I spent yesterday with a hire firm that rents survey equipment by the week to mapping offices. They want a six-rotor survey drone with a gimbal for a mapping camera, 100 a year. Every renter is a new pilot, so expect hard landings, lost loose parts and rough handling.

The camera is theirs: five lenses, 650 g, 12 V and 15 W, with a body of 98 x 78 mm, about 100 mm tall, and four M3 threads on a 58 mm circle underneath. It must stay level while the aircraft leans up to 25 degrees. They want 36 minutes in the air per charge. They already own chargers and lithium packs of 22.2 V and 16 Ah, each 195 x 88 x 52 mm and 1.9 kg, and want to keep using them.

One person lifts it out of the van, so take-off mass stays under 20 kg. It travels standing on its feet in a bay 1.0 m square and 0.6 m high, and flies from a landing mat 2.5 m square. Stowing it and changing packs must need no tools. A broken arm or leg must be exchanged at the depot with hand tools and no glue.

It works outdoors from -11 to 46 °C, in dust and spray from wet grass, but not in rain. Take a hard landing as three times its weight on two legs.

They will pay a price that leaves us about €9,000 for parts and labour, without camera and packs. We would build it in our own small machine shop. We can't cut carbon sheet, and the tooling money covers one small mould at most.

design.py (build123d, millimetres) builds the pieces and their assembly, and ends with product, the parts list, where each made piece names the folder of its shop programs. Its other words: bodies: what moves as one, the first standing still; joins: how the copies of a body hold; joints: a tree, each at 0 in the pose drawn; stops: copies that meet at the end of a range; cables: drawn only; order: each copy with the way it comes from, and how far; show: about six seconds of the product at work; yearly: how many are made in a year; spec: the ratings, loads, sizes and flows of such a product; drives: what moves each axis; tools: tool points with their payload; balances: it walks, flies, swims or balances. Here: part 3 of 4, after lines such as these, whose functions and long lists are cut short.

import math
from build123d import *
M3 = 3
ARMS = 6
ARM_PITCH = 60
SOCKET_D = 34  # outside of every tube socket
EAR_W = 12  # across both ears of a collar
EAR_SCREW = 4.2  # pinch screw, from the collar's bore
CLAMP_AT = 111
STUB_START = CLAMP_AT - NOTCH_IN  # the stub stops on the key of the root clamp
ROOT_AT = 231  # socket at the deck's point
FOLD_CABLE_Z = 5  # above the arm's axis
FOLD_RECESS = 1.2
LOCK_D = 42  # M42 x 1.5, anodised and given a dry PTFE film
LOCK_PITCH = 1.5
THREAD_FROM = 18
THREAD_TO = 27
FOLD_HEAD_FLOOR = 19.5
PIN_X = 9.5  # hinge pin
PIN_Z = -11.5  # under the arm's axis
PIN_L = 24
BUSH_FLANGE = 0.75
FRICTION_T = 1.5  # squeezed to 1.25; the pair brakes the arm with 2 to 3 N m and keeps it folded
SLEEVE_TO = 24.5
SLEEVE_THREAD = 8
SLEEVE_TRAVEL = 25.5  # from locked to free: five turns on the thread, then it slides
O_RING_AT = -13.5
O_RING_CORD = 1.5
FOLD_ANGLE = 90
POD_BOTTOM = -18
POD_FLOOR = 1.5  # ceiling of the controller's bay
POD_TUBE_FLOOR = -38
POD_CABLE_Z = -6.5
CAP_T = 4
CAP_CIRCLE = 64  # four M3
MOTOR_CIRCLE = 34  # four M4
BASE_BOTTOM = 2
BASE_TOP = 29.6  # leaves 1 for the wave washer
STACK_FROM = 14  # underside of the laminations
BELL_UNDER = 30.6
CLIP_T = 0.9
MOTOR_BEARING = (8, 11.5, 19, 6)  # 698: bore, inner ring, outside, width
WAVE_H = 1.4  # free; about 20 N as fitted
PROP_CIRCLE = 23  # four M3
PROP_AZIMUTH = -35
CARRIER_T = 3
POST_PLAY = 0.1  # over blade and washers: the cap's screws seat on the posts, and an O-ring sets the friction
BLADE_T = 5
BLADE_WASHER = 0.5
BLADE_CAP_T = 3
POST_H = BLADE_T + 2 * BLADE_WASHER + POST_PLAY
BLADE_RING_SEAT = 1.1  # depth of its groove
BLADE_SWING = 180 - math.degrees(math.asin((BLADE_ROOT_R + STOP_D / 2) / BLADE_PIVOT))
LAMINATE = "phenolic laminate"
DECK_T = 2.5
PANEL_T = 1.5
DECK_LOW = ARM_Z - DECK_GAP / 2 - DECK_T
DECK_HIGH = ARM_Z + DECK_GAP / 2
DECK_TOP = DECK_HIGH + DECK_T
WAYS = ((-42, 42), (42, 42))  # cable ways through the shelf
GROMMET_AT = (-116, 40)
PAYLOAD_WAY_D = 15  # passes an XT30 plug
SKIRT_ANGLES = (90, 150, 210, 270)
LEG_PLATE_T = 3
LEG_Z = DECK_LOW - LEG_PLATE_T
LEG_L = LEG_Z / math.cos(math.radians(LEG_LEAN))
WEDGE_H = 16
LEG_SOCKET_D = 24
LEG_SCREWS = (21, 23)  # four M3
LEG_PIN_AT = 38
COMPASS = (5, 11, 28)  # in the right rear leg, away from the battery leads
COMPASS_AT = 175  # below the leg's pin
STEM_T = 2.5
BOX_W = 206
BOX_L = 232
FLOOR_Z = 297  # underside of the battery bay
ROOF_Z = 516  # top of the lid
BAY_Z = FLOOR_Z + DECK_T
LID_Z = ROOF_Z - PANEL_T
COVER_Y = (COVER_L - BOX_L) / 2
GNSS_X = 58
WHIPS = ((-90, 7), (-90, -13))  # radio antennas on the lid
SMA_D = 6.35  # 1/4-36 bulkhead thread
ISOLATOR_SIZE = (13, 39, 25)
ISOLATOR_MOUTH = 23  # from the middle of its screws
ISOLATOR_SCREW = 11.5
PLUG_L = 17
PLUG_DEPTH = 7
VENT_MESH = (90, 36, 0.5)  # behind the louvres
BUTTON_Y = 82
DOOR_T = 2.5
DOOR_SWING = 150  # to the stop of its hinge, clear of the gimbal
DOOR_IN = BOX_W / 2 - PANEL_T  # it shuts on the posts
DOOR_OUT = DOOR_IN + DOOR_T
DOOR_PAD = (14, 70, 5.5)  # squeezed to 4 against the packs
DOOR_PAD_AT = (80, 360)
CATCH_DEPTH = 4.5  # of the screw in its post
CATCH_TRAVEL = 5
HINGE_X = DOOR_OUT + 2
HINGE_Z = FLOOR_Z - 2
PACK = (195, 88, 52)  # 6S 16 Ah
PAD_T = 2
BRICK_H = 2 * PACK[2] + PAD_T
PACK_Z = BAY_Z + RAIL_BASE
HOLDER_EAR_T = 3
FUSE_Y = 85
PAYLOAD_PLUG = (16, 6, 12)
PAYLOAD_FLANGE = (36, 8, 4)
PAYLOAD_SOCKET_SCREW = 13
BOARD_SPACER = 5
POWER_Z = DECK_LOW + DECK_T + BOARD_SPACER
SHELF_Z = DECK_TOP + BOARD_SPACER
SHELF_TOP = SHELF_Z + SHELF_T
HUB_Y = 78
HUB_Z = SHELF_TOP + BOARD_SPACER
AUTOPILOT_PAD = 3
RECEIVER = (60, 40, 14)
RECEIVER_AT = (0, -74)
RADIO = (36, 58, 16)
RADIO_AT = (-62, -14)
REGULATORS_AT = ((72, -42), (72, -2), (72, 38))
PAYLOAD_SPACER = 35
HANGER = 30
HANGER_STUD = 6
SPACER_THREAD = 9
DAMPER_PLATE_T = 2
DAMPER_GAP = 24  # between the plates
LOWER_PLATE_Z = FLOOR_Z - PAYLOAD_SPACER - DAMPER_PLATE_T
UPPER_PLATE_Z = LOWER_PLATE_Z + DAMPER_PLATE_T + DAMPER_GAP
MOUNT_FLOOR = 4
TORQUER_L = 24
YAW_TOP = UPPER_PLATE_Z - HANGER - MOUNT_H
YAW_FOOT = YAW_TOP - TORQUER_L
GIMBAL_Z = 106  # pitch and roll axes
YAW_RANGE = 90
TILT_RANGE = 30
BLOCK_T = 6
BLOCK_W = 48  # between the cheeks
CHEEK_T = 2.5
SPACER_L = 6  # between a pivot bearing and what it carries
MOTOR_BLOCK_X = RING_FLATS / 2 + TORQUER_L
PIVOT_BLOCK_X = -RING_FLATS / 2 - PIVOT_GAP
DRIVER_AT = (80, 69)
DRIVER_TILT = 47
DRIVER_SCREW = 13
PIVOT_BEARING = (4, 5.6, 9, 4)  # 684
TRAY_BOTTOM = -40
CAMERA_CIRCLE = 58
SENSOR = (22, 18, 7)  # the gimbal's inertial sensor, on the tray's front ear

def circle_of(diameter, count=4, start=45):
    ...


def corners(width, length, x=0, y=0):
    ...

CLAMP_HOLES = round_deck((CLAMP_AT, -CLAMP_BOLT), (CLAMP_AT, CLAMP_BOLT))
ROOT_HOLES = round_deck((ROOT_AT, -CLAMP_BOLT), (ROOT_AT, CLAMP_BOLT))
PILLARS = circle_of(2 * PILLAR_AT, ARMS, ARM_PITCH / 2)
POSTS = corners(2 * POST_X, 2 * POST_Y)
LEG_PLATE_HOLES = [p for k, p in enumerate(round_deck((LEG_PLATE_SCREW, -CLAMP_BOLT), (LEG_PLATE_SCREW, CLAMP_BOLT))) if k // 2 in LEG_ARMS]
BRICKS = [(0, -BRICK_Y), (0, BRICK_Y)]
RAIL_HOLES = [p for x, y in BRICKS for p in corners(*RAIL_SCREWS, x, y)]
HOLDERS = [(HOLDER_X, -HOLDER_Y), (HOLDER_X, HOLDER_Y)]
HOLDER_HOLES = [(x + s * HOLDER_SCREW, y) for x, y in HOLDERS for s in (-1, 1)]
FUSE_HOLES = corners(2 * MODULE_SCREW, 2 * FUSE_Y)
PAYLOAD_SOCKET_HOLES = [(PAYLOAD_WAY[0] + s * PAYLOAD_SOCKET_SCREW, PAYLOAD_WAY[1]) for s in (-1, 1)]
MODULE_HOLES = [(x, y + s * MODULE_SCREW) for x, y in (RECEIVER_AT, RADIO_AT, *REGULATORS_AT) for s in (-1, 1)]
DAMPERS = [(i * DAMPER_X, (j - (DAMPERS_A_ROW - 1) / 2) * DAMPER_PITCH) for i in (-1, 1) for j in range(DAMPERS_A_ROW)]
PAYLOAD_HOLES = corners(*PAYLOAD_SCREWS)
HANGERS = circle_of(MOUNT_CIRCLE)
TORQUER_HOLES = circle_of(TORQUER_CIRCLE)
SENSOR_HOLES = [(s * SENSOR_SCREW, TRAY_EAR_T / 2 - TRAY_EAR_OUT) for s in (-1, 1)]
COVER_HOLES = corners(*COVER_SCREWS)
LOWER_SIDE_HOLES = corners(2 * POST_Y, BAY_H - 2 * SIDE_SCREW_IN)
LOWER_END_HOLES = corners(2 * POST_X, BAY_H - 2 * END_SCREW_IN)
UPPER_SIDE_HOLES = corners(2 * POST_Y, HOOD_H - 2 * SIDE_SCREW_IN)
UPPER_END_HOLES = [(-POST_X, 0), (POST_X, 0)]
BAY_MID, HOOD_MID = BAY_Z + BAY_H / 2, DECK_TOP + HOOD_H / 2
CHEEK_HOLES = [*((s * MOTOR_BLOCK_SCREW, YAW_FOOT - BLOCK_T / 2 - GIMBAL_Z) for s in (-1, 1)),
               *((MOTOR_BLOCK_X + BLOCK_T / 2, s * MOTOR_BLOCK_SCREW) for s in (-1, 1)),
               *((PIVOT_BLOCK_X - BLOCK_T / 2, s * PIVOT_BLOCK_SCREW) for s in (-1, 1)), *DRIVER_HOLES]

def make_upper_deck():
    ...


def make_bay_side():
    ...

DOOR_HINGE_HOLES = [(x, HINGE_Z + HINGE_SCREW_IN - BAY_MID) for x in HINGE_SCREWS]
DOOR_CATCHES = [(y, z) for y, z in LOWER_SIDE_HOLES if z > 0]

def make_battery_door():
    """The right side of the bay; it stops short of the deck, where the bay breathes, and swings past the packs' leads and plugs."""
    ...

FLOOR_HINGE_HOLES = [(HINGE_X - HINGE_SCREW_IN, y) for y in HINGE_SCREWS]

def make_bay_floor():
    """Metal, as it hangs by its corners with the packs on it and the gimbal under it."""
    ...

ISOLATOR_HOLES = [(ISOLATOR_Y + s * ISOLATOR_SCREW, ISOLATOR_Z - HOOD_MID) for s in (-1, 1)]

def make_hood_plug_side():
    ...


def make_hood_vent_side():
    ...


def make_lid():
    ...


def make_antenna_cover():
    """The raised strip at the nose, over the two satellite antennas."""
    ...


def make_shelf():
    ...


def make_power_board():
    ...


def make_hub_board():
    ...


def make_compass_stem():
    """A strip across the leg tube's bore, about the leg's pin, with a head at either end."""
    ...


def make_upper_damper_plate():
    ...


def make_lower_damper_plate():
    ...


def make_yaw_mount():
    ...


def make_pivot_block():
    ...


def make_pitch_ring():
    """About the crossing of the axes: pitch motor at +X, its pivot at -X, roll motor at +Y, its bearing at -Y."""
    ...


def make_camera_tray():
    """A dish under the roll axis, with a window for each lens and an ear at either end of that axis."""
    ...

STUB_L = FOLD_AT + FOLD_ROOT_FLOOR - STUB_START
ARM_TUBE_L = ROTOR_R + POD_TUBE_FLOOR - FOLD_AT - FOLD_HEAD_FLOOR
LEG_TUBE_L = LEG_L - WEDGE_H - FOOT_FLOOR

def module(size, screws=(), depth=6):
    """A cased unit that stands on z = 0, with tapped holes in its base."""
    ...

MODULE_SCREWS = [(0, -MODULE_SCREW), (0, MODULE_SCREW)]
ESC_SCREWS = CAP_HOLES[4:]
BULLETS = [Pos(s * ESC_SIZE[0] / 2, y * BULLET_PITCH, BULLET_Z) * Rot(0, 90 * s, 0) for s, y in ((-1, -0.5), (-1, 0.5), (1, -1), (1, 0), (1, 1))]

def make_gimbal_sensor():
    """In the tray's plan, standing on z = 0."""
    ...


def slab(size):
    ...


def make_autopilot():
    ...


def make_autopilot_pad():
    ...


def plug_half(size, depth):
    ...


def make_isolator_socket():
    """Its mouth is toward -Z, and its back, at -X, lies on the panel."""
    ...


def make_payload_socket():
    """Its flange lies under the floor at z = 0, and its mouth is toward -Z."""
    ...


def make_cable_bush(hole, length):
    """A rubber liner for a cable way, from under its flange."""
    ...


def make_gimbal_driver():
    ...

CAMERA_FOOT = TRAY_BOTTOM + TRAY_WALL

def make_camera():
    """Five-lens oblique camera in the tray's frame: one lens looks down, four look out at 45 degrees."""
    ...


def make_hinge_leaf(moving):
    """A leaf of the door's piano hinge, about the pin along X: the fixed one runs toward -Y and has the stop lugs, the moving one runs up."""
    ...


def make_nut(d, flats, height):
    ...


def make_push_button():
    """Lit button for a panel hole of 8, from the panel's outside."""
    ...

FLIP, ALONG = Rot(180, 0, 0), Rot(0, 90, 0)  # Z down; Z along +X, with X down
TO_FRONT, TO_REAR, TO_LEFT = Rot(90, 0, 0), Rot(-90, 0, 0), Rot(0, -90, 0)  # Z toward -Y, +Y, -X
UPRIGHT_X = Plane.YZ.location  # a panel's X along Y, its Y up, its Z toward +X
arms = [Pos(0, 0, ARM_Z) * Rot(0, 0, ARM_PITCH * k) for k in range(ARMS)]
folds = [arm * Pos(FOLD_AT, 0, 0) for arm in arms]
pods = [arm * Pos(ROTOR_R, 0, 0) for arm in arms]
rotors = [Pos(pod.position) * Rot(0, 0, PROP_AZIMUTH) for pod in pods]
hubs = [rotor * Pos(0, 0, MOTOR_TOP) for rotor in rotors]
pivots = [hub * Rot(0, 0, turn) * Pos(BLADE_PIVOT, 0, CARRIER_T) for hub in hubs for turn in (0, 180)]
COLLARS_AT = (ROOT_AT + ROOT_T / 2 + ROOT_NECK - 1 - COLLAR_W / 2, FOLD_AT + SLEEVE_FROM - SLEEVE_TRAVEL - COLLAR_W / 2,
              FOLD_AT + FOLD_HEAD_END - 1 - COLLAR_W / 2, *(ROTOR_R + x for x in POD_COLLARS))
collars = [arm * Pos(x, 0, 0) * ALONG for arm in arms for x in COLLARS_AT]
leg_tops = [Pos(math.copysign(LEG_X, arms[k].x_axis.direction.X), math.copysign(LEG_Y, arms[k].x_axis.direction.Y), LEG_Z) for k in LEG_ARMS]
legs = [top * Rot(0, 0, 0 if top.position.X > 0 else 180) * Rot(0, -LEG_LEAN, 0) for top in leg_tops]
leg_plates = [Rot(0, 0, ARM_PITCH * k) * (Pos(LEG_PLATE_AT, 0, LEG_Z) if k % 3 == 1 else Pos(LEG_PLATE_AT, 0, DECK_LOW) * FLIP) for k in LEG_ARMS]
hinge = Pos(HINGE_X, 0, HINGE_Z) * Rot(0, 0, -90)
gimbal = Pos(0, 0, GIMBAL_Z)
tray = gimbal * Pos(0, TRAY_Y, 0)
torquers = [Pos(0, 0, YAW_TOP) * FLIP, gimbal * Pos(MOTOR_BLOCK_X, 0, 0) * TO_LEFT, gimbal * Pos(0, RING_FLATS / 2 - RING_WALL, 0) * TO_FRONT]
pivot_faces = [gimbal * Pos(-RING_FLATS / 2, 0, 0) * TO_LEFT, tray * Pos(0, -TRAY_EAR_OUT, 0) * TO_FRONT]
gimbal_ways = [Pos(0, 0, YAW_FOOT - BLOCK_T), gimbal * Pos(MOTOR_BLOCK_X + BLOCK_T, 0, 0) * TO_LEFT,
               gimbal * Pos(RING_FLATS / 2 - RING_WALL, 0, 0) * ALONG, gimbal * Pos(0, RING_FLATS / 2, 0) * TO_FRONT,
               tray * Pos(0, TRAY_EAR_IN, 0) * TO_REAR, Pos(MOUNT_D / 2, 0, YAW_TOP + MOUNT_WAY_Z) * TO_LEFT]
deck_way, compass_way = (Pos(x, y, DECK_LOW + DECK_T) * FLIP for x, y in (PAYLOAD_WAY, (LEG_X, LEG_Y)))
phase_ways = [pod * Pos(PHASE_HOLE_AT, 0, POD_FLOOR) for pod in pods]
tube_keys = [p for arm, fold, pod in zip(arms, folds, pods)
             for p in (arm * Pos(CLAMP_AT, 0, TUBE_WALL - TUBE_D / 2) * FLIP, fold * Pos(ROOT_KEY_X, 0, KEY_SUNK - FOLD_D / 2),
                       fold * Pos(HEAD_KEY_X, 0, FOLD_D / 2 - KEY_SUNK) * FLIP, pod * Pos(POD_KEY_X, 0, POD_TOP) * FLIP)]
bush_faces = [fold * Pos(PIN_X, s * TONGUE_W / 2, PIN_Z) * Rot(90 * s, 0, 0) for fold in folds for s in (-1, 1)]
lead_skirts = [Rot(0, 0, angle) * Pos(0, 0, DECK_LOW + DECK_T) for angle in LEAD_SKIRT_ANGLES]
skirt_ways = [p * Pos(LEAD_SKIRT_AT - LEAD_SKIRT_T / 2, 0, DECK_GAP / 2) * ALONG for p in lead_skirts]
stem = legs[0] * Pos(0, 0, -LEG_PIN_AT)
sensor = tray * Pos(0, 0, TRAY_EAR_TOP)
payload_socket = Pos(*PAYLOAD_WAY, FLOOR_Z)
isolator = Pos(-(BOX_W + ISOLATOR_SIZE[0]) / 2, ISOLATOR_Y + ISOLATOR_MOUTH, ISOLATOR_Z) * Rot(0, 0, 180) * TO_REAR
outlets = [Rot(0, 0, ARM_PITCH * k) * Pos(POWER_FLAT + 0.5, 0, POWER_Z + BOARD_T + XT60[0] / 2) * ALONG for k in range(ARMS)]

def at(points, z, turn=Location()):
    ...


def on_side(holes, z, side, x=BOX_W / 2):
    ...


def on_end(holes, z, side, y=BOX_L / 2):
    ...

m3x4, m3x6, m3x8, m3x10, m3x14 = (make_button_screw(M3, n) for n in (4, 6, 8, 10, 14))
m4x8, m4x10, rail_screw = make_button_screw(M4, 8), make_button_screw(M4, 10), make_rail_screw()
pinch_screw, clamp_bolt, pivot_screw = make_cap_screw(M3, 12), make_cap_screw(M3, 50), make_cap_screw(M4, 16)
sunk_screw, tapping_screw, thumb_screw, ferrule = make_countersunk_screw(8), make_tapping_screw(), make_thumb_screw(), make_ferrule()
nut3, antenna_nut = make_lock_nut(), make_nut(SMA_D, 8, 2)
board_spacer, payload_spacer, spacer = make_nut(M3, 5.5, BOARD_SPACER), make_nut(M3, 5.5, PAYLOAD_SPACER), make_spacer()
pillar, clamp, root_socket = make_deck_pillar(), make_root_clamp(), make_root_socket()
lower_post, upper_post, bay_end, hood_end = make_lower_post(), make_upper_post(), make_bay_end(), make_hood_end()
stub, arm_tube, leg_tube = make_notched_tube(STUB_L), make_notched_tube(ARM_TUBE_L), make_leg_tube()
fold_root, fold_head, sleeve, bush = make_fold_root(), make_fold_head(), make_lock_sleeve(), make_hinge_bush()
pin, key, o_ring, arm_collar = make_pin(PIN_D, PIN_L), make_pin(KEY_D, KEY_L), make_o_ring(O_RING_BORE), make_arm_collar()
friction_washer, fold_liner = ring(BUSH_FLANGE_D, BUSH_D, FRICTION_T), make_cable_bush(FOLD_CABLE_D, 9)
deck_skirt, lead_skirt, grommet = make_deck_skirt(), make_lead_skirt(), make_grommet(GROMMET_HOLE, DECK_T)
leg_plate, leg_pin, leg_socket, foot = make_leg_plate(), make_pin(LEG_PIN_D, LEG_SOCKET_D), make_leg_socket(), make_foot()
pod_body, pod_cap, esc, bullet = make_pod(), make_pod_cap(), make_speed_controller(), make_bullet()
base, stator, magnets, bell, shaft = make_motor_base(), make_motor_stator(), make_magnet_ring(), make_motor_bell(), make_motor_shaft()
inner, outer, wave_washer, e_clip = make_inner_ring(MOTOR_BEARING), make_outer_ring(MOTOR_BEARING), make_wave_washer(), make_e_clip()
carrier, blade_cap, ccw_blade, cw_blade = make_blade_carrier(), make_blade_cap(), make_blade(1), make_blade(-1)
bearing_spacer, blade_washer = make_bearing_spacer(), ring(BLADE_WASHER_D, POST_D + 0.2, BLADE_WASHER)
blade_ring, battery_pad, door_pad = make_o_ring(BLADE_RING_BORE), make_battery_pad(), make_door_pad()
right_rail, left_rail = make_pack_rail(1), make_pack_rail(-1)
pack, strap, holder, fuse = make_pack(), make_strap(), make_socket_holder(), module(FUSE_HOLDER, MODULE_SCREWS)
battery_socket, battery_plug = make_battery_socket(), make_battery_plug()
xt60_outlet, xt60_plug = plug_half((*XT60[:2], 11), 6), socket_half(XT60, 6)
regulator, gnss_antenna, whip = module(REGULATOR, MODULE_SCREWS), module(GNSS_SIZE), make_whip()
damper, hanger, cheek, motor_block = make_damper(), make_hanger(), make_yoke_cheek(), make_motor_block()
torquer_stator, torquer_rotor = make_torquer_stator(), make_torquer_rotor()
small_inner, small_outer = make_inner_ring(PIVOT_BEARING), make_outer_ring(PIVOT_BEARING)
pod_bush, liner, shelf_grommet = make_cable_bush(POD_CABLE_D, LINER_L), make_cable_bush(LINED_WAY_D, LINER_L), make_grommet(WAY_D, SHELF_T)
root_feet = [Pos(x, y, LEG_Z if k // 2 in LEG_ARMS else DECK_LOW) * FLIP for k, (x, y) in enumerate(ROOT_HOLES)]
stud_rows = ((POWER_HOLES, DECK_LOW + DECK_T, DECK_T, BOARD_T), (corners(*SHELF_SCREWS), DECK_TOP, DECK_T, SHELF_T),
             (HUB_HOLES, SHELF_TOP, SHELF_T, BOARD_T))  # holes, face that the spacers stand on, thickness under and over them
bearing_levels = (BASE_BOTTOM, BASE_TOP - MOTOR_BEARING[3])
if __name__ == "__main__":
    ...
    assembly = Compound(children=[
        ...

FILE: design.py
        Pos(0, 0, DECK_HIGH) * make_upper_deck(),  # Upper deck-1
        *[p * pillar for p in at(PILLARS, DECK_LOW + DECK_T)],  # Deck pillar
        *[p * m3x10 for p in at(PILLARS, DECK_LOW, FLIP) + at(PILLARS, DECK_TOP)],  # Pillar screw
        *[arm * Pos(CLAMP_AT, 0, 0) * half * Rot(0, 0, 90) * clamp for half in (FLIP, Location()) for arm in arms],  # Root clamp
        *[p * clamp_bolt for p in at(CLAMP_HOLES, DECK_LOW, FLIP)],  # Clamp bolt
        *[p * nut3 for p in at(CLAMP_HOLES, DECK_TOP)],  # Clamp nut
        *[p * key for p in tube_keys],  # Tube key
        *[Rot(0, 0, angle) * Pos(0, 0, DECK_LOW + DECK_T) * deck_skirt for angle in SKIRT_ANGLES],  # Deck skirt
        *[p * lead_skirt for p in lead_skirts],  # Lead skirt
        *[arm * Pos(ROOT_AT, 0, 0) * root_socket for arm in arms],  # Root socket
        *[p * m3x10 for p in root_feet + at(ROOT_HOLES, DECK_TOP)],  # Root screw
        *[arm * Pos(STUB_START, 0, 0) * ALONG * stub for arm in arms],  # Stub tube
        *[fold * fold_root for fold in folds],  # Fold root
        *[fold * Pos(O_RING_AT, 0, 0) * ALONG * o_ring for fold in folds],  # Sleeve O-ring
        *[p * bush for p in bush_faces],  # Hinge bush
        *[p * Pos(0, 0, -BUSH_FLANGE - FRICTION_T) * friction_washer for p in bush_faces],  # Friction washer
        *[fold * Pos(s * FOLD_RECESS, 0, FOLD_CABLE_Z) * Rot(0, 90 * s, 0) * fold_liner for fold in folds for s in (-1, 1)],  # Fold grommet
        *[fold * Pos(PIN_X, PIN_L / 2, PIN_Z) * TO_FRONT * pin for fold in folds],  # Hinge pin
        *[fold * fold_head for fold in folds],  # Fold head
        *[fold * sleeve for fold in folds],  # Lock sleeve
        *[fold * Pos(FOLD_HEAD_FLOOR, 0, 0) * ALONG * Rot(0, 0, 180) * arm_tube for fold in folds],  # Arm tube
        *[p * arm_collar for p in collars],  # Arm collar
        *[p * Pos(SOCKET_D / 2 + EAR_SCREW, -EAR_W / 2, 0) * TO_FRONT * pinch_screw for p in collars],  # Collar screw
        *[pod * pod_body for pod in pods],  # Pod
        *[pod * Pos(POD_TUBE_FLOOR, 0, POD_CABLE_Z) * ALONG * pod_bush for pod in pods],  # Pod grommet
        *[pod * Pos(0, 0, POD_BOTTOM) * FLIP * pod_cap for pod in pods],  # Pod cap
        *[pod * p * m3x8 for pod in pods for p in at(circle_of(CAP_CIRCLE), POD_BOTTOM - CAP_T / 2, FLIP)],  # Cap screw
        *[pod * Pos(0, 0, POD_BOTTOM) * esc for pod in pods],  # Speed controller
        *[pod * Pos(0, 0, POD_BOTTOM) * p * bullet for pod in pods for p in BULLETS],  # Bullet plug
        *[pod * p * m3x6 for pod in pods for p in at(ESC_SCREWS, POD_BOTTOM - CAP_T / 2, FLIP)],  # Controller screw
        *[pod * base for pod in pods],  # Motor base
        *[pod * p * m4x8 for pod in pods for p in at(circle_of(MOTOR_CIRCLE), POD_FLOOR, FLIP)],  # Motor screw, thread lock
        *[pod * stator for pod in pods],  # Motor stator
        *[pod * Pos(0, 0, z) * outer for pod in pods for z in bearing_levels],  # Motor bearing outer ring
        *[pod * Pos(0, 0, z) * inner for pod in pods for z in bearing_levels],  # Motor bearing inner ring
        *[pod * Pos(0, 0, BASE_BOTTOM + MOTOR_BEARING[3]) * bearing_spacer for pod in pods],  # Bearing spacer
        *[rotor * magnets for rotor in rotors],  # Motor magnet ring
        *[rotor * bell for rotor in rotors],  # Motor bell
        *[rotor * shaft for rotor in rotors],  # Motor shaft
        *[rotor * Pos(0, 0, (BASE_TOP + BELL_UNDER - WAVE_H) / 2) * wave_washer for rotor in rotors],  # Wave washer
        *[Pos(pod.position) * Pos(0, 0, BASE_BOTTOM - CLIP_T) * e_clip for pod in pods],  # Shaft clip
        *[hub * carrier for hub in hubs],  # Blade carrier
        *[hub * p * sunk_screw for hub in hubs for p in at(circle_of(PROP_CIRCLE), CARRIER_T - 0.04)],  # Carrier screw, thread lock
        *[p * Pos(0, 0, O_RING_CORD / 2 - BLADE_RING_SEAT) * blade_ring for p in pivots],  # Blade O-ring
        *[p * Pos(0, 0, POST_PLAY + z) * blade_washer for z in (0, BLADE_WASHER + BLADE_T) for p in pivots],  # Blade washer
        *[p * Pos(0, 0, POST_PLAY + BLADE_WASHER) * ccw_blade for k, p in enumerate(pivots) if k // 2 % 2 == 0],  # Propeller blade CCW
        *[p * Pos(0, 0, POST_PLAY + BLADE_WASHER) * cw_blade for k, p in enumerate(pivots) if k // 2 % 2 == 1],  # Propeller blade CW
        *[hub * Pos(0, 0, CARRIER_T + POST_H) * blade_cap for hub in hubs],  # Blade cap
        *[p * Pos(0, 0, POST_H + BLADE_CAP_T) * m4x10 for p in pivots],  # Blade screw, thread lock
        *[p * leg_plate for p in leg_plates],  # Leg plate
        *[p * m3x10 for p in at(LEG_PLATE_HOLES, LEG_Z, FLIP)],  # Leg plate screw
        *[p * nut3 for p in at(LEG_PLATE_HOLES, DECK_LOW + DECK_T)],  # Leg plate nut
        *[leg * leg_socket for leg in legs],  # Leg socket
        *[top * p * m3x10 for top in leg_tops for p in at(corners(*LEG_SCREWS), LEG_PLATE_T)],  # Leg screw
        *[leg * Pos(0, LEG_SOCKET_D / 2, -LEG_PIN_AT) * TO_FRONT * leg_pin for leg in legs],  # Leg pin
        *[leg * Pos(0, 0, -WEDGE_H) * FLIP * leg_tube for leg in legs],  # Leg tube
        *[leg * Pos(0, 0, -LEG_L) * foot for leg in legs],  # Foot
        stem * make_compass_stem(),  # Compass stem-1
        stem * Pos((STEM_T + COMPASS[0]) / 2, 0, -COMPASS_AT) * slab(COMPASS),  # Compass-1
        *[p * lower_post for p in at(POSTS, BAY_MID)],  # Lower post
        *[p * upper_post for p in at(POSTS, HOOD_MID)],  # Upper post
        *[p * m3x10 for p in at(POSTS, DECK_LOW + DECK_T) + at(POSTS, DECK_HIGH, FLIP) + at(POSTS, FLOOR_Z, FLIP)],  # Post screw
        Pos(-BOX_W / 2, 0, BAY_MID) * UPRIGHT_X * make_bay_side(),  # Bay side-1
        *[Pos(0, y, BAY_MID) * TO_FRONT * bay_end for y in (PANEL_T - BOX_L / 2, BOX_L / 2)],  # Bay end
        *[p * m3x6 for p in on_side(LOWER_SIDE_HOLES, BAY_MID, -1) + on_end(LOWER_END_HOLES, BAY_MID, -1) + on_end(LOWER_END_HOLES, BAY_MID, 1)],  # Bay screw
        Pos(0, 0, FLOOR_Z) * make_bay_floor(),  # Bay floor-1
        *[p * right_rail for p in at(BRICKS, BAY_Z) + at(BRICKS, DECK_LOW, FLIP)],  # Pack rail right
        *[p * left_rail for p in at(BRICKS, BAY_Z) + at(BRICKS, DECK_LOW, FLIP)],  # Pack rail left
        *[p * rail_screw for p in at(RAIL_HOLES, FLOOR_Z, FLIP) + at(RAIL_HOLES, DECK_LOW + DECK_T)],  # Rail screw
        Pos(DOOR_IN, 0, BAY_MID) * UPRIGHT_X * make_battery_door(),  # Battery door-1
        *[Pos(DOOR_IN - DOOR_PAD[2], s * DOOR_PAD_AT[0], DOOR_PAD_AT[1]) * UPRIGHT_X * door_pad for s in (-1, 1)],  # Door pad
        hinge * make_hinge_leaf(0),  # Door hinge fixed leaf-1
        hinge * make_hinge_leaf(1),  # Door hinge moving leaf-1
        *[p * m3x8 for p in on_side(DOOR_HINGE_HOLES, BAY_MID, -1, -DOOR_IN)],  # Hinge screw
        *[p * nut3 for p in on_side(DOOR_HINGE_HOLES, BAY_MID, 1, DOOR_OUT + 1)],  # Hinge nut
        *[p * m3x4 for p in at(FLOOR_HINGE_HOLES, FLOOR_Z - 1, FLIP)],  # Sill screw
        *[p * ferrule for p in on_side(DOOR_CATCHES, BAY_MID, 1, DOOR_OUT)],  # Door ferrule
        *[p * thumb_screw for p in on_side(DOOR_CATCHES, BAY_MID, 1, DOOR_OUT)],  # Door thumb screw
        *[p * battery_pad for p in at(BRICKS, PACK_Z + PACK[2])],  # Battery pad
        *[p * pack for p in at(BRICKS, PACK_Z) + at(BRICKS, PACK_Z + PACK[2] + PAD_T)],  # Battery pack
        *[p * strap for p in at(BRICKS, PACK_Z + BRICK_H / 2)],  # Battery strap
        *[p * holder for p in at(HOLDERS, DECK_LOW + DECK_T)],  # Socket holder

        *[p * m3x10 for p in at(HOLDER_HOLES, DECK_LOW, FLIP)],  # Holder screw
        *[p * nut3 for p in at(HOLDER_HOLES, DECK_LOW + DECK_T + HOLDER_EAR_T)],  # Holder nut
        *[p * battery_socket for p in at(HOLDERS, DECK_LOW)],  # Battery socket
        *[p * battery_plug for p in at(HOLDERS, DECK_LOW)],  # Battery plug
        *[Pos(0, s * FUSE_Y, DECK_LOW + DECK_T) * Rot(0, 0, 90) * fuse for s in (-1, 1)],  # String fuse
        *[p * m3x8 for p in at(FUSE_HOLES, DECK_LOW, FLIP)],  # Fuse screw
        Pos(0, 0, POWER_Z) * make_power_board(),  # Power board-1
        *[p * board_spacer for holes, z, _, _ in stud_rows for p in at(holes, z)],  # Board spacer
        *[p * m3x14 for holes, z, under, _ in stud_rows for p in at(holes, z - under, FLIP)],  # Board screw
        *[p * nut3 for holes, z, _, over in stud_rows for p in at(holes, z + BOARD_SPACER + over)],  # Board nut
        *[p * xt60_outlet for p in outlets],  # Arm outlet
        *[p * xt60_plug for p in outlets],  # Arm plug
        *[p * grommet for p in (Pos(*GROMMET_AT, DECK_HIGH), *skirt_ways)],  # Grommet
        deck_way * make_cable_bush(PAYLOAD_WAY_D, DECK_T),  # Deck grommet-1
        Pos(0, 0, SHELF_Z) * make_shelf(),  # Shelf-1
        *[p * shelf_grommet for p in at(WAYS, SHELF_Z)],  # Shelf grommet
        Pos(0, HUB_Y, HUB_Z) * make_hub_board(),  # Hub board-1
        Pos(0, 0, SHELF_TOP) * make_autopilot_pad(),  # Autopilot pad-1
        Pos(0, 0, SHELF_TOP + AUTOPILOT_PAD) * make_autopilot(),  # Flight controller-1
        Pos(*RECEIVER_AT, SHELF_TOP) * module(RECEIVER, MODULE_SCREWS),  # Satellite receiver-1
        Pos(*RADIO_AT, SHELF_TOP) * module(RADIO, MODULE_SCREWS),  # Radio-1
        *[p * regulator for p in at(REGULATORS_AT[:2], SHELF_TOP)],  # Avionics regulator
        Pos(*REGULATORS_AT[2], SHELF_TOP) * regulator,  # Payload regulator-1
        *[p * m3x6 for p in at(MODULE_HOLES, SHELF_Z, FLIP)],  # Module screw
        *[Pos(0, y, HOOD_MID) * TO_FRONT * hood_end for y in (PANEL_T - BOX_L / 2, BOX_L / 2)],  # Hood end
        Pos(-BOX_W / 2, 0, HOOD_MID) * UPRIGHT_X * make_hood_plug_side(),  # Hood plug side-1
        Pos(BOX_W / 2 - PANEL_T, 0, HOOD_MID) * UPRIGHT_X * make_hood_vent_side(),  # Hood vent side-1
        Pos(BOX_W / 2 - PANEL_T - VENT_MESH[2], 0, HOOD_MID) * UPRIGHT_X * slab(VENT_MESH),  # Vent mesh-1
        *[p * m3x6 for face, holes in ((on_side, UPPER_SIDE_HOLES), (on_end, UPPER_END_HOLES)) for s in (-1, 1) for p in face(holes, HOOD_MID, s)],  # Hood screw
        isolator * make_isolator_socket(),  # Isolator socket-1
        isolator * plug_half((ISOLATOR_SIZE[0] - 0.4, ISOLATOR_SIZE[2] - 0.4, PLUG_L), PLUG_DEPTH),  # Isolator plug-1
        *[Pos(PANEL_T - BOX_W / 2, y, HOOD_MID + h) * ALONG * m3x6 for y, h in ISOLATOR_HOLES],  # Isolator screw
        Pos(BOX_W / 2, BUTTON_Y, HOOD_MID) * ALONG * make_push_button(),  # Safety button-1
        Pos(BOX_W / 2 - PANEL_T, BUTTON_Y, HOOD_MID) * TO_LEFT * make_nut(8, 13, 4),  # Button nut-1
        Pos(0, 0, LID_Z) * make_lid(),  # Lid-1
        *[p * m3x8 for p in at(POSTS, ROOF_Z)],  # Lid screw
        *[Pos(s * GNSS_X, COVER_Y, ROOF_Z) * gnss_antenna for s in (-1, 1)],  # Satellite antenna
        Pos(0, COVER_Y, ROOF_Z) * make_antenna_cover(),  # Antenna cover-1
        *[Pos(0, COVER_Y, 0) * p * tapping_screw for p in at(COVER_HOLES, LID_Z, FLIP)],  # Cover screw
        *[p * whip for p in at(WHIPS, ROOF_Z)],  # Radio antenna
        *[p * antenna_nut for p in at(WHIPS, LID_Z, FLIP)],  # Antenna nut
        payload_socket * make_payload_socket(),  # Payload socket-1
        *[p * m3x6 for p in at(PAYLOAD_SOCKET_HOLES, BAY_Z)],  # Payload socket screw
        payload_socket * Pos(0, 0, -PAYLOAD_FLANGE[2]) * plug_half(PAYLOAD_PLUG, PLUG_DEPTH),  # Payload plug-1
        *[p * payload_spacer for p in at(PAYLOAD_HOLES, FLOOR_Z - PAYLOAD_SPACER)],  # Payload spacer
        *[p * sunk_screw for p in at(PAYLOAD_HOLES, BAY_Z - 0.04)],  # Payload screw
        *[p * m3x8 for p in at(PAYLOAD_HOLES, LOWER_PLATE_Z, FLIP)],  # Gimbal screw
        Pos(0, 0, UPPER_PLATE_Z) * make_upper_damper_plate(),  # Upper damper plate-1
        *[p * damper for p in at(DAMPERS, UPPER_PLATE_Z - DAMPER_GAP / 2)],  # Damper ball
        Pos(0, 0, LOWER_PLATE_Z) * make_lower_damper_plate(),  # Lower damper plate-1
        Pos(0, 0, YAW_TOP) * make_yaw_mount(),  # Yaw mount-1
        *[p * hanger for p in at(HANGERS, UPPER_PLATE_Z - HANGER)],  # Hanger
        *[p * m3x8 for p in at(HANGERS, UPPER_PLATE_Z + DAMPER_PLATE_T)],  # Mount screw
        *[p * torquer_stator for p in torquers],  # Gimbal motor stator
        *[p * torquer_rotor for p in torquers],  # Gimbal motor rotor
        *[p * m3x8 for p in at(TORQUER_HOLES, YAW_TOP + MOUNT_FLOOR)],  # Yaw screw
        *[t * p * m3x10 for t in torquers for p in at(TORQUER_HOLES, TORQUER_L + BLOCK_T)],  # Gimbal rotor screw
        *[t * p * m3x10 for t in torquers[1:] for p in at(TORQUER_HOLES, -BLOCK_T, FLIP)],  # Gimbal stator screw
        *[p * motor_block for p in (Pos(0, 0, YAW_FOOT - BLOCK_T), gimbal * Pos(MOTOR_BLOCK_X, 0, 0) * ALONG)],  # Motor block
        *[p * liner for p in gimbal_ways + [compass_way] + phase_ways],  # Sleeve grommet
        gimbal * Pos(PIVOT_BLOCK_X, 0, 0) * TO_LEFT * make_pivot_block(),  # Pivot block-1
        *[gimbal * Pos(0, y, 0) * TO_FRONT * cheek for y in (-BLOCK_W / 2, BLOCK_W / 2 + CHEEK_T)],  # Yoke cheek
        *[p * m3x8 for s in (-1, 1) for p in on_end(CHEEK_HOLES, GIMBAL_Z, s, BLOCK_W / 2 + CHEEK_T)],  # Yoke screw
        gimbal * Pos(DRIVER_AT[0], 0, DRIVER_AT[1]) * Rot(0, DRIVER_TILT, 0) * make_gimbal_driver(),  # Gimbal controller-1
        gimbal * make_pitch_ring(),  # Pitch ring-1
        *[p * spacer for p in pivot_faces],  # Spacer
        *[p * Pos(0, 0, SPACER_L) * small_outer for p in pivot_faces],  # Pivot bearing outer ring
        *[p * Pos(0, 0, SPACER_L) * small_inner for p in pivot_faces],  # Pivot bearing inner ring
        *[p * Pos(0, 0, SPACER_L + PIVOT_BEARING[3]) * pivot_screw for p in pivot_faces],  # Pivot screw
        tray * make_camera_tray(),  # Camera tray-1
        tray * make_camera(),  # Mapping camera-1
        sensor * make_gimbal_sensor(),  # Gimbal sensor-1
        *[sensor * p * pinch_screw for p in at(SENSOR_HOLES, SENSOR[2])],  # Sensor screw
        *[tray * p * m3x6 for p in at(circle_of(CAMERA_CIRCLE), TRAY_BOTTOM, FLIP)],  # Camera screw
    ])


# ======== Product

UP, DOWN, RIGHT, LEFT, REAR, FRONT = [0, 0, 1], [0, 0, -1], [1, 0, 0], [-1, 0, 0], [0, 1, 0], [0, -1, 0]
BLACK, SILVER, CARBON = "black anodised", "aluminium", "#1b1c1e plastic"


def copies(name, first, last=None):
    return [f"{name}-{k}" for k in range(first, (last or first) + 1)]


def share(name, k, count=1, skip=0):
    """The copies of a piece that belong to arm, leg or axis k."""
    return copies(name, skip + k * count + 1, skip + (k + 1) * count)


def spot(place, x=0, y=0, z=0):
    return [round(v, 3) for v in (place * Pos(x, y, z)).position]


def way(place, x=0, y=0, z=0):
    return [round(b - a, 5) for a, b in zip(place.position, (place * Pos(x, y, z)).position)]


def made(name, material, finish, **more):
    return {name: {"folder": name.lower().replace(" ", "_"), "material": material, "finish": finish, **more}}


def unit(name, bought, finish, grams, material="aluminium", **more):
    return {name: {"bought": bought, "finish": finish, "material": material, "grams": grams, **more}}


def standard(size, *names, finish="blackened steel", **more):
    return {name: {"bought": size, "finish": finish, **more} for name in names}


def fastener(size, *names, finish="blackened steel"):
    return standard(size, *names, finish=finish, material="stainless steel 304")


def tapped(points, start, end):
    return [{"male": False, "d": M3, "pitch": 0.5, "from": [x, y, start], "to": [x, y, end]} for x, y in points]


def put(names, coming, travel):
    return {"put": names, "from": coming, "travel": travel}


def group(name, steps, coming, travel):
    return [{"group": name, "steps": steps}, put(["@" + name], coming, travel)]


def blade_name(j):
    return f"Propeller blade {('CCW', 'CW')[j // 2 % 2]}-{j // 4 * 2 + j % 2 + 1}"


def cable(d, finish, *runs):
    """runs: (body, points) in turn; the cable heads from each point's last neighbour to its next."""
    stops = [(body, Vector(*p)) for body, points in runs for p in points]
    heads = [(stops[min(k + 1, len(stops) - 1)][1] - p).normalized() + (p - stops[max(k - 1, 0)][1]).normalized() if 0 < k < len(stops) - 1
             else stops[max(k, 1)][1] - stops[max(k, 1) - 1][1] for k, (_, p) in enumerate(stops)]
    return {"d": d, "finish": finish, "through": [[body, [round(v, 2) for v in p], [round(v, 3) for v in head.normalized()]]
                                                  for (body, p), head in zip(stops, heads)]}


AL, AL_HARD = "aluminium 6061-T6", "aluminium 7075-T6"
MOTOR = "frameless brushless outrunner motor 6215, 135 rpm/V, 12S, 1.5 N m"
TORQUER = "direct-drive brushless gimbal motor 46 x 24, 12 V, 0.3 N m, hollow shaft, with bearings, magnetic encoder and pin stop"
HINGE = "aluminium stop hinge 160 x 40, opening 150 degrees"
CATCH = "floating captive panel screw M3 with a knurled knob and a nylon locking patch"
pieces = {
    **{k: v for name in ("Lower deck", "Upper deck", "Bay side", "Bay end", "Battery door", "Hood end", "Hood plug side", "Hood vent side", "Lid",
                         "Upper damper plate", "Lower damper plate") for k, v in made(name, LAMINATE, CARBON).items()},
    **{k: v for name in ("Deck pillar", "Root clamp", "Root socket", "Lower post", "Upper post", "Arm collar", "Leg socket", "Pod", "Pod cap",
                         "Motor base", "Motor bell") for k, v in made(name, AL, BLACK).items()},
    **{k: v for name in ("Shelf", "Spacer", "Bearing spacer", "Yaw mount", "Yoke cheek", "Motor block", "Pivot block", "Pitch ring")
       for k, v in made(name, AL, SILVER).items()},
    **made("Fold root", AL, BLACK),
    **made("Fold head", AL, BLACK, threads=[{"male": True, "d": LOCK_D, "pitch": LOCK_PITCH, "from": [THREAD_TO, 0, 0], "to": [THREAD_FROM, 0, 0]}]),
    **made("Lock sleeve", AL, BLACK, threads=[{"male": False, "d": LOCK_D, "pitch": LOCK_PITCH, "from": [SLEEVE_TO, 0, 0],
                                               "to": [SLEEVE_TO - SLEEVE_THREAD, 0, 0]}]),
    **{k: v for name in ("Blade carrier", "Blade cap", "Leg plate", "Bay floor") for k, v in made(name, AL_HARD, BLACK).items()},
    **made("Camera tray", AL, "#b8976c anodised"), **made("Motor shaft", "stainless steel 303", "stainless steel"),
    **made("Hinge bush", "phosphor bronze", "bronze"), **made("Foot", "rubber EPDM", "black rubber"),
    **{k: v for name in ("Battery pad", "Door pad", "Autopilot pad") for k, v in made(name, "foam", "dark grey foam").items()},
    **made("Antenna cover", "PA12", CARBON),
    **{k: v for name in ("Socket holder", "Pack rail right", "Pack rail left", "Deck skirt", "Lead skirt", "Compass stem")
       for k, v in made(name, "PA12", "black plastic").items()},
    **made("Power board", "FR4", "green"), **made("Hub board", "FR4", "green"),
    **unit("Stub tube", f"carbon fibre tube 30 x 28, {STUB_L:g} long, notched at both ends", CARBON, 36, "carbon fibre"),
    **unit("Arm tube", f"carbon fibre tube 30 x 28, {ARM_TUBE_L:g} long, notched at both ends", CARBON, 46, "carbon fibre"),
    **unit("Leg tube", f"carbon fibre tube 20 x 18, {LEG_TUBE_L:.0f} long, drilled for its pin", "#2b2d31 plastic", 40, "carbon fibre"),
    **unit("Propeller blade CCW", "carbon fibre folding propeller blade 27.5 x 9 inch, CCW", CARBON, 38, "carbon fibre"),
    **unit("Propeller blade CW", "carbon fibre folding propeller blade 27.5 x 9 inch, CW", CARBON, 38, "carbon fibre"),
    **unit("Blade washer", "PTFE washer 7.2 x 20 x 0.5", "white plastic", 0.3, "PTFE"),
    **unit("Friction washer", "polyurethane rubber washer 7 x 12 x 1.5, 95 Shore A", "black rubber", 0.15, "rubber"),
    **unit("Wave washer", "bearing preload wave washer 8.3 x 11.4 x 0.25, 1.4 free", "blackened steel", 0.1, "spring steel", flexible=True),
    **unit("Bullet plug", "sleeved bullet plug 3.5 mm 50 A", "black plastic", 0.8, "brass"),
    **unit("Motor stator", MOTOR, "copper", 165, "steel"), **unit("Motor magnet ring", MOTOR, "blackened steel", 80, "steel"),
    **unit("Speed controller", "sensorless brushless speed controller 12S 60 V 60 A", "#303236 plastic", 42, threads=tapped(ESC_SCREWS, 0, 6)),
    **unit("Battery pack", "lithium polymer battery 6S 22.2 V 16 Ah with protection and thermistor", "#27446e plastic", 1900, "plastic"),
    **unit("Battery strap", "hook-and-loop strap 20 x 700 with a pull loop", "black fabric", 12, "fabric"),
    **unit("Battery socket", "QS8 panel connector, shrouded male pins, 110 A, 180 A peak", "black plastic", 18, "PA6"),
    **unit("Battery plug", "QS8 anti-spark plug, insulated female contacts, 110 A, 180 A peak", "black plastic", 18, "PA6"),
    **unit("String fuse", "slow bolt-down fuse 80 A 58 V in its covered holder", "black plastic", 25, "PA6", threads=tapped(MODULE_SCREWS, 0, 6)),
    **unit("Payload socket", "panel socket, two poles 10 A and four signal pins", "black plastic", 3, "PA6",
           threads=tapped([(-PAYLOAD_SOCKET_SCREW, 0), (PAYLOAD_SOCKET_SCREW, 0)], 0, -PAYLOAD_FLANGE[2])),
    **unit("Payload plug", "plug, two poles 10 A and four signal pins", "black plastic", 2, "PA6"),
    **unit("Arm outlet", "XT60PW-F board socket 45 A", "yellow plastic", 4, "PA6"), **unit("Arm plug", "XT60 plug 45 A", "yellow plastic", 4, "PA6"),
    **unit("Isolator socket", "panel connector, two shrouded male pins, 110 A, 180 A peak", "#c8551a plastic", 22, "PA6",
           threads=[{"male": False, "d": M3, "pitch": 0.5, "from": [-ISOLATOR_SIZE[0] / 2, 0, z], "to": [0, 0, z]}
                    for z in (ISOLATOR_MOUTH - ISOLATOR_SCREW, ISOLATOR_MOUTH + ISOLATOR_SCREW)]),
    **unit("Isolator plug", "anti-spark plug, two insulated female contacts, 110 A, 180 A peak", "#f08a24 plastic", 18, "PA6"),
    **unit("Grommet", "rubber membrane grommet 14 x 19 x 2.5", "black rubber", 1, "rubber"),
    **unit("Shelf grommet", "rubber grommet 21 x 26 x 2", "black rubber", 1.5, "rubber"),
    **unit("Pod grommet", "rubber sleeve grommet 11 x 13 x 4", "black rubber", 0.3, "rubber"),
    **unit("Fold grommet", "rubber sleeve grommet 13 x 15 x 9", "black rubber", 0.6, "rubber"),
    **unit("Deck grommet", "rubber sleeve grommet 13 x 15 x 2.5", "black rubber", 0.3, "rubber"),
    **unit("Vent mesh", "self-adhesive water-repellent vent mesh 90 x 36", "black fabric", 0.5, "fabric"),
    **unit("Sleeve grommet", "rubber sleeve grommet 8 x 10 x 4", "black rubber", 0.3, "rubber"),
    **unit("Flight controller", "flight controller 5 V 3 W with three inertial units and barometer", "#d96a1c plastic", 73, "plastic"),
    **unit("Compass", "potted three-axis compass module 5 V 0.2 W, CAN", "#303236 plastic", 3, "plastic"),
    **unit("Satellite receiver", "RTK satellite receiver for two antennas 5 V 1.5 W", "#303236 plastic", 40, threads=tapped(MODULE_SCREWS, 0, 6)),
    **unit("Radio", "control and telemetry radio 2.4 GHz, 15 to 60 V, 4 W", "#303236 plastic", 45, threads=tapped(MODULE_SCREWS, 0, 6)),
    **unit("Avionics regulator", "step-down regulator 90 V to 5 V 5 A", SILVER, 18, threads=tapped(MODULE_SCREWS, 0, 6)),
    **unit("Payload regulator", "short-proof step-down regulator 90 V to 12 V 8 A", SILVER, 24, threads=tapped(MODULE_SCREWS, 0, 6)),
    **unit("Satellite antenna", "satellite patch antenna 36 x 36", "#c9b79a plastic", 18, "ceramic"),
    **unit("Radio antenna", "stub antenna 2.4 GHz on an SMA bulkhead socket", "black plastic", 5, "plastic",
           threads=[{"male": True, "d": SMA_D, "pitch": 0.706, "from": [0, 0, 0], "to": [0, 0, -8]}]),
    **unit("Antenna nut", "SMA bulkhead nut 1/4-36", "brass", 0.4, "brass",
           threads=[{"male": False, "d": SMA_D, "pitch": 0.706, "from": [0, 0, 0], "to": [0, 0, 2]}]),
    **unit("Board spacer", "hexagon spacer M3 x 5, tapped through", SILVER, 0.3, threads=tapped([(0, 0)], 0, BOARD_SPACER)),
    **unit("Payload spacer", "hexagon spacer M3 x 35, tapped through", BLACK, 2, threads=tapped([(0, 0)], 0, PAYLOAD_SPACER)),
    **unit("Hanger", "hexagon spacer M3 x 30 with a stud of 6", BLACK, 2,
           threads=[*tapped([(0, 0)], HANGER, HANGER - SPACER_THREAD),
                    {"male": True, "d": M3, "pitch": 0.5, "from": [0, 0, 0], "to": [0, 0, -HANGER_STUD]}]),
    **unit("Door hinge fixed leaf", HINGE, BLACK, 12), **unit("Door hinge moving leaf", HINGE, BLACK, 9),
    **unit("Door ferrule", CATCH, "blackened steel", 1.5, "stainless steel 303"),
    **unit("Door thumb screw", CATCH, "blackened steel", 4.5, "stainless steel 303",
           threads=[{"male": True, "d": M3, "pitch": 0.5, "from": [0, 0, 0], "to": [0, 0, -DOOR_T - CATCH_DEPTH]}]),
    **unit("Safety button", "lit push button switch 8 mm, 24 V 0.5 A", "red plastic", 4, "plastic",
           threads=[{"male": True, "d": 8, "pitch": 0.75, "from": [0, 0, 0], "to": [0, 0, -9]}]),
    **unit("Damper ball", "silicone damper ball 28 x 24, 300 g", "#e6e6e2 plastic", 6, "silicone"),
    **unit("Gimbal motor stator", TORQUER, SILVER, 62, threads=tapped(TORQUER_HOLES, 0, 5)),
    **unit("Gimbal motor rotor", TORQUER, SILVER, 42, threads=tapped(TORQUER_HOLES, TORQUER_L, TORQUER_L - 5)),
    **unit("Gimbal controller", "three-axis gimbal motor driver 12 V 3 x 1.5 A", "#202226 plastic", 30,
           threads=[{"male": False, "d": M3, "pitch": 0.5, "from": [x * DRIVER_SCREW, y * BLOCK_W / 2, 0],
                     "to": [x * DRIVER_SCREW, y * (BLOCK_W / 2 - 7), 0]} for x in (-1, 1) for y in (-1, 1)]),
    **unit("Gimbal sensor", "cased inertial sensor for the gimbal driver 5 V 0.1 W", "#202226 plastic", 6),
    **unit("Mapping camera", "five-lens oblique mapping camera 5 x 24 MP, 12 V 15 W", "#17191c plastic", 650, "plastic",
           threads=tapped(circle_of(CAMERA_CIRCLE), CAMERA_FOOT, CAMERA_FOOT + 6)),
    **fastener("ISO7380 M3x6", "Controller screw", "Bay screw", "Module screw", "Hood screw", "Isolator screw", "Payload socket screw",
               "Camera screw"),
    **fastener("ISO7380 M3x4", "Sill screw"), **fastener("ISO4762 M3x50", "Clamp bolt"),  # neither stands proud of the packs' rails
    **fastener("ISO7380 M3x8", "Cap screw", "Hinge screw", "Fuse screw", "Lid screw", "Mount screw", "Gimbal screw"),
    **fastener("ISO7380 M3x8", "Yaw screw", "Yoke screw", finish="stainless steel"),
    **fastener("ISO7380 M3x10", "Pillar screw", "Root screw", "Leg screw", "Leg plate screw", "Post screw", "Holder screw"),
    **fastener("ISO7380 M3x10", "Gimbal rotor screw", "Gimbal stator screw", finish="stainless steel"),
    **fastener("ISO7380 M3x14", "Board screw"), **fastener("TAPPING 2.9x9.5", "Rail screw"),
    **fastener("ISO7380 M4x8", "Motor screw, thread lock"), **fastener("ISO7380 M4x10", "Blade screw, thread lock"),
    **fastener("ISO10642 M3x8", "Payload screw"), **fastener("ISO4762 M3x12", "Collar screw", "Sensor screw"),
    **fastener("ISO4762 M4x16", "Pivot screw", finish="stainless steel"),
    **fastener("ISO10642 M3x8", "Carrier screw, thread lock"), **fastener("TAPPING 2.2x6.5", "Cover screw"),
    **fastener("ISO10511 M3", "Clamp nut", "Leg plate nut", "Hinge nut", "Holder nut", "Board nut"),
    **standard("BEARING 698", "Motor bearing outer ring", "Motor bearing inner ring", finish="steel"),
    **standard("BEARING 684", "Pivot bearing outer ring", "Pivot bearing inner ring", finish="steel"),
    **standard("DIN6799 7", "Shaft clip"), **standard("ISO2338 5x24", "Hinge pin", finish="stainless steel"),
    **standard("ISO2338 3x8", "Tube key", finish="stainless steel"), **standard("ORING 13x1.5", "Blade O-ring", finish="black rubber"),
    **standard("ORING 37x1.5", "Sleeve O-ring", finish="black rubber"), **fastener("ISO4035 M8x0.75", "Button nut"),
    **standard("ISO2338 3x24", "Leg pin", finish="stainless steel"),
}

bodies, joins, joints, stops, drives, arm_order, propeller_order, cables = {"frame": ["Lower deck-1"]}, [], [], [], [], [], [], []
for k, (arm, fold, pod) in enumerate(zip(arms, folds, pods)):
    n, outward, inward, side, other_side = k + 1, way(arm, x=1), way(arm, x=-1), way(arm, y=1), way(arm, y=-1)
    one = lambda name: f"{name}-{n}"
    collar_of, pinch_of = share("Arm collar", k, len(COLLARS_AT)), share("Collar screw", k, len(COLLARS_AT))
    keys, bullets = share("Tube key", k, 4), share("Bullet plug", k, len(BULLETS))
    bushes, brakes, liners = (share(name, k, 2) for name in ("Hinge bush", "Friction washer", "Fold grommet"))
    outers, inners = share("Motor bearing outer ring", k, 2), share("Motor bearing inner ring", k, 2)
    lower_washers, upper_washers = share("Blade washer", k, 2), share("Blade washer", k, 2, 2 * ARMS)
    blades, phase_liner = [blade_name(2 * k), blade_name(2 * k + 1)], f"Sleeve grommet-{n + 7}"
    bodies[f"arm {n}"] = [*map(one, ("Fold head", "Hinge pin", "Arm tube", "Pod", "Pod grommet", "Pod cap", "Speed controller", "Motor base",
                                     "Motor stator")), *collar_of[2:], *pinch_of[2:], *keys[2:], *outers, *bullets, liners[1], phase_liner,
                          *share("Cap screw", k, 4), *share("Controller screw", k, 2), *share("Motor screw, thread lock", k, 4)]
    bodies[f"sleeve {n}"] = [one("Lock sleeve")]
    bodies[f"rotor {n}"] = [*map(one, ("Motor bell", "Motor magnet ring", "Motor shaft", "Wave washer", "Bearing spacer", "Shaft clip",
                                       "Blade carrier", "Blade cap")), *inners,
                            *share("Carrier screw, thread lock", k, 4), *share("Blade screw, thread lock", k, 2), *lower_washers, *upper_washers,
                            *share("Blade O-ring", k, 2)]
    joins += [[one("Stub tube"), one("Root socket"), "clamp"], [one("Stub tube"), one("Fold root"), "glue"],
              [one("Arm tube"), one("Fold head"), "glue"], [one("Arm tube"), one("Pod"), "glue"],
              *([c, one(socket), "clamp"] for c, socket in zip(collar_of, ("Root socket", "Fold root", "Fold head", "Pod", "Pod"))),
              *([key, one(socket), "glue"] for key, socket in zip(keys, ("Root clamp", "Fold root", "Fold head", "Pod"))),
              *([b, one("Fold root"), "press"] for b in bushes), *([w, b, "glue"] for w, b in zip(brakes, bushes)),
              [one("Hinge pin"), one("Fold head"), "glue"],  # retaining compound; the sleeve shuts it in
              [liners[0], one("Fold root"), "press"], [liners[1], one("Fold head"), "press"],
              [one("Pod grommet"), one("Pod"), "press"], [phase_liner, one("Pod"), "press"],
              [one("Motor stator"), one("Motor base"), "glue"],
              *([o, one("Motor base"), "glue"] for o in outers),
              [one("Motor magnet ring"), one("Motor bell"), "glue"], [one("Motor shaft"), one("Motor bell"), "press"],
              [one("Arm outlet"), "Power board-1", "solder"],
              *([b, one("Speed controller"), "press"] for b in bullets),
              [one("Arm plug"), one("Arm outlet"), "press"]]  # plugs hold by their sprung contacts and pull off by hand
    unlocked, level = 360 * SLEEVE_TRAVEL / LOCK_PITCH, (ARM_PITCH * k + 90 - PROP_AZIMUTH) % 180
    joints += [{"name": f"fold {n}", "type": "hinge", "on": "frame", "moves": f"arm {n}", "at": spot(fold, PIN_X, 0, PIN_Z), "axis": side,
                "range": [0, FOLD_ANGLE],
                "after": {f"lock {n}": -unlocked, f"rotor {n}": level}, "holds_by": [brakes[0], one("Fold head")]},
               {"name": f"lock {n}", "type": "screw", "on": "frame", "moves": f"sleeve {n}", "at": spot(fold), "axis": outward,
                "pitch": LOCK_PITCH, "range": [-unlocked, 0], "holds_by": [one("Sleeve O-ring"), one("Lock sleeve")]},
               {"name": f"rotor {n}", "type": "hinge", "on": f"arm {n}", "moves": f"rotor {n}", "at": spot(pod, z=STACK_FROM),
                "axis": (UP, DOWN)[k % 2]}]
    stops += [{"joint": f"fold {n}", "at": 0, "between": [one("Fold head"), one("Fold root")]},
              {"joint": f"fold {n}", "at": FOLD_ANGLE, "between": [one("Fold head"), one("Fold root")]},
              {"joint": f"lock {n}", "at": 0, "between": [one("Lock sleeve"), one("Fold root")]},
              {"joint": f"lock {n}", "at": -unlocked, "between": [one("Lock sleeve"), collar_of[1]]}]
    drives.append({"joint": f"rotor {n}", "by": [one("Motor stator"), one("Motor magnet ring")], "rated": 1.5, "peak": 3, "speed": 3800 * 6})
    for letter, blade, pivot, washer in zip("ab", blades, pivots[2 * k:], lower_washers):
        bodies[f"blade {n}{letter}"] = [blade]
        joints.append({"name": f"blade {n}{letter}", "type": "hinge", "on": f"rotor {n}", "moves": f"blade {n}{letter}",
                       "at": spot(pivot, z=BLADE_T / 2), "axis": UP,
                       "range": [-round(BLADE_SWING, 1), round(BLADE_SWING, 1)], "holds_by": [washer, blade]})
    arm_order += [
        # The arm's finished leads are fed out from the deck, small plugs first, before its pod is closed; cables have no step
        *group(f"fold {n}", [{"put": [one("Fold root")]}, put([one("Sleeve O-ring"), liners[0]], outward, 30), put([keys[1]], DOWN, 12),
                             put(bushes[:1], other_side, 20), put(bushes[1:], side, 20), put(brakes[:1], other_side, 20), put(brakes[1:], side, 20),
                             *group(f"head {n}", [{"put": [one("Fold head")]}, put([liners[1]], inward, 15), put([keys[2]], UP, 12)], outward, 20),
                             put([one("Hinge pin")], side, 35), put([one("Lock sleeve")], inward, 85),
                             put([collar_of[2]], outward, 15), put([collar_of[1]], inward, 15)], outward, 60),
        put([one("Arm tube")], outward, 50),
        *group(f"pod {n}", [
            {"put": [one("Pod")]}, put([one("Pod grommet")], inward, 65), put([phase_liner], DOWN, 30), put([keys[3]], UP, 12),
            *group(f"motor {n}", [{"put": [one("Motor base")]}, put([outers[0], inners[0]], DOWN, 10), put([one("Bearing spacer")], UP, 25),
                                  put([outers[1], inners[1]], UP, 10), put([one("Motor stator")], UP, 25), put([one("Wave washer")], UP, 10),
                                  *group(f"bell {n}", [{"put": [one("Motor bell")]}, put([one("Motor shaft")], UP, 45),
                                                       put([one("Motor magnet ring")], DOWN, 40)], UP, 40),
                                  put([one("Shaft clip")], LEFT, 30)], UP, 25),
            put(share("Motor screw, thread lock", k, 4), DOWN, 30),
            *group(f"cap {n}", [{"put": [one("Pod cap")]}, put([one("Speed controller")], UP, 10), put(share("Controller screw", k, 2), DOWN, 10),
                                put(bullets[:2], inward, 10), put(bullets[2:], outward, 10)], DOWN, 15),
            put(share("Cap screw", k, 4), DOWN, 12), put([collar_of[4]], inward, 35), put([collar_of[3]], inward, 15)], outward, 60),
        put(pinch_of, other_side, 30)]
    # A propeller is built and balanced on the bench, and goes on and off by its four screws.
    propeller_order += group(f"propeller {n}", [
        {"put": [one("Blade carrier")]}, *(put(names, UP, 12) for names in (share("Blade O-ring", k, 2), lower_washers, blades, upper_washers,
                                                                            [one("Blade cap")], share("Blade screw, thread lock", k, 2)))], UP, 10)

SKIRTS = copies("Deck skirt", 1, 4) + copies("Lead skirt", 1, 2)
for k in range(4):
    joins += [[f"Leg tube-{k + 1}", f"Leg socket-{k + 1}", "glue"], [f"Leg pin-{k + 1}", f"Leg socket-{k + 1}", "press"],
              [f"Foot-{k + 1}", f"Leg tube-{k + 1}", "glue"]]
for n in (1, 2):
    lower, upper, pad, band = f"Battery pack-{n}", f"Battery pack-{n + 2}", f"Battery pad-{n}", f"Battery strap-{n}"
    bodies[f"brick {n}"], bodies[f"plug {n}"] = [lower, upper, pad, band], [f"Battery plug-{n}"]
    joins += [[band, lower, "tie"], [band, upper, "tie"], [pad, lower, "glue"], [f"Door pad-{n}", "Battery door-1", "glue"],
              [f"Door ferrule-{n}", "Battery door-1", "press"], [f"Grommet-{n + 1}", f"Lead skirt-{n}", "snap"]]
joins += [*([ball, plate, "snap"] for ball in copies("Damper ball", 1, len(DAMPERS)) for plate in ("Upper damper plate-1", "Lower damper plate-1")),
          *([wall, "Lower deck-1", "glue"] for wall in SKIRTS),  # a bead of silicone
          ["Grommet-1", "Upper deck-1", "snap"], ["Deck grommet-1", "Lower deck-1", "press"], ["Vent mesh-1", "Hood vent side-1", "glue"],
          ["Compass-1", "Compass stem-1", "glue"], ["Compass stem-1", "Leg tube-1", "glue"],
          *([grommet, "Shelf-1", "snap"] for grommet in copies("Shelf grommet", 1, 2)),
          ["Autopilot pad-1", "Shelf-1", "glue"], ["Flight controller-1", "Autopilot pad-1", "glue"], ["Satellite antenna-1", "Lid-1", "glue"],
          ["Satellite antenna-2", "Lid-1", "glue"],
          *([f"Sleeve grommet-{n}", host, "press"]
            for n, host in enumerate(("Motor block-1", "Motor block-2", "Pitch ring-1", "Pitch ring-1", "Camera tray-1", "Yaw mount-1",
                                      "Lower deck-1"), 1)),
          ["Isolator plug-1", "Isolator socket-1", "press"], ["Payload plug-1", "Payload socket-1", "press"],  # sprung contacts
          ["Pivot bearing outer ring-1", "Pivot block-1", "glue"], ["Pivot bearing outer ring-2", "Pitch ring-1", "glue"]]

# The upper damper plate, the yaw mount and the yaw stator float on the balls, and are counted with the frame
bodies |= {
    "yoke": ["Gimbal motor rotor-1", "Gimbal motor stator-2", "Pivot block-1", "Gimbal controller-1", "Pivot bearing outer ring-1",
             *copies("Motor block", 1, 2), *copies("Yoke cheek", 1, 2),
             *copies("Sleeve grommet", 1, 2), *copies("Yoke screw", 1, 16), *copies("Gimbal rotor screw", 1, 4),
             *copies("Gimbal stator screw", 1, 4)],
    "ring": ["Pitch ring-1", *copies("Sleeve grommet", 3, 4), "Gimbal motor rotor-2", "Gimbal motor stator-3", "Spacer-1",
             "Pivot bearing inner ring-1", "Pivot screw-1", "Pivot bearing outer ring-2", *copies("Gimbal rotor screw", 5, 8),
             *copies("Gimbal stator screw", 5, 8)],
    "camera": ["Camera tray-1", "Sleeve grommet-5", "Mapping camera-1", "Gimbal motor rotor-3", "Spacer-2", "Pivot bearing inner ring-2",
               "Pivot screw-2", *copies("Gimbal rotor screw", 9, 12), *copies("Camera screw", 1, 4), "Gimbal sensor-1", *copies("Sensor screw", 1, 2)],
    "door": ["Battery door-1", "Door hinge moving leaf-1", *copies("Hinge screw", 1, 3), *copies("Hinge nut", 1, 3), *copies("Door pad", 1, 2),
             *copies("Door ferrule", 1, 2)],
    "thumb screw 1": ["Door thumb screw-1"], "thumb screw 2": ["Door thumb screw-2"]}
UNDONE = {f"thumb screw {n}": 360 * CATCH_TRAVEL / 0.5 for n in (1, 2)}
UNPLUGGED = {f"plug {n}": 2 * PLUG_DEPTH for n in (1, 2)}
joints += [
    {"name": "gimbal yaw", "type": "hinge", "on": "frame", "moves": "yoke", "at": [0, 0, YAW_TOP - TORQUER_L / 2], "axis": UP,
     "range": [-YAW_RANGE, YAW_RANGE]},
    {"name": "gimbal pitch", "type": "hinge", "on": "yoke", "moves": "ring", "at": [0, 0, GIMBAL_Z], "axis": RIGHT,
     "range": [-TILT_RANGE, TILT_RANGE]},
    {"name": "gimbal roll", "type": "hinge", "on": "ring", "moves": "camera", "at": [0, 0, GIMBAL_Z], "axis": REAR,
     "range": [-TILT_RANGE, TILT_RANGE]},
    {"name": "door", "type": "hinge", "on": "frame", "moves": "door", "at": [HINGE_X, 0, HINGE_Z], "axis": REAR, "range": [0, DOOR_SWING],
     "after": UNDONE, "holds_by": ["Door thumb screw-1", "Door ferrule-1"]},
    *({"name": name, "type": "screw", "on": "frame", "moves": name, "at": spot(p), "axis": RIGHT, "pitch": 0.5, "range": [0, turns],
       "comes_out": True}  # out of its post, it stays captive in the door's ferrule
      for (name, turns), p in zip(UNDONE.items(), on_side(DOOR_CATCHES, BAY_MID, 1, DOOR_OUT))),
    *({"name": name, "type": "slide", "on": "frame", "moves": name, "at": [x, y, DECK_LOW], "axis": DOWN, "range": [0, travel],
       "comes_out": True, "holds_by": [f"Battery plug-{n}", f"Battery socket-{n}"]}
      for n, ((name, travel), (x, y)) in enumerate(zip(UNPLUGGED.items(), HOLDERS), 1)),
    *({"name": f"brick {n}", "type": "slide", "on": "frame", "moves": f"brick {n}", "at": [x, y, PACK_Z], "axis": RIGHT, "range": [0, PACK[0] + 15],
       "comes_out": True, "after": {**UNPLUGGED, **UNDONE, "door": DOOR_SWING}, "holds_by": [f"Door pad-{n}", f"Battery pack-{n}"]}
      for n, (x, y) in enumerate(BRICKS, 1))]
stops += [{"joint": "door", "at": DOOR_SWING, "between": ["Door hinge moving leaf-1", "Door hinge fixed leaf-1"]},
          *({"joint": f"brick {n}", "at": 0, "between": [f"Battery pack-{n}", f"Pack rail right-{n}"]} for n in (1, 2))]
drives += [{"joint": f"gimbal {axis}", "by": [f"Gimbal motor stator-{k}", f"Gimbal motor rotor-{k}"], "rated": 0.3, "peak": 0.6, "speed": 180}
           for k, axis in enumerate(("yaw", "pitch", "roll"), 1)]


def gimbal_motor(k):
    return [f"Gimbal motor stator-{k}", f"Gimbal motor rotor-{k}"]


def pivot_bearing(k):
    return [f"Pivot bearing outer ring-{k}", f"Pivot bearing inner ring-{k}"]
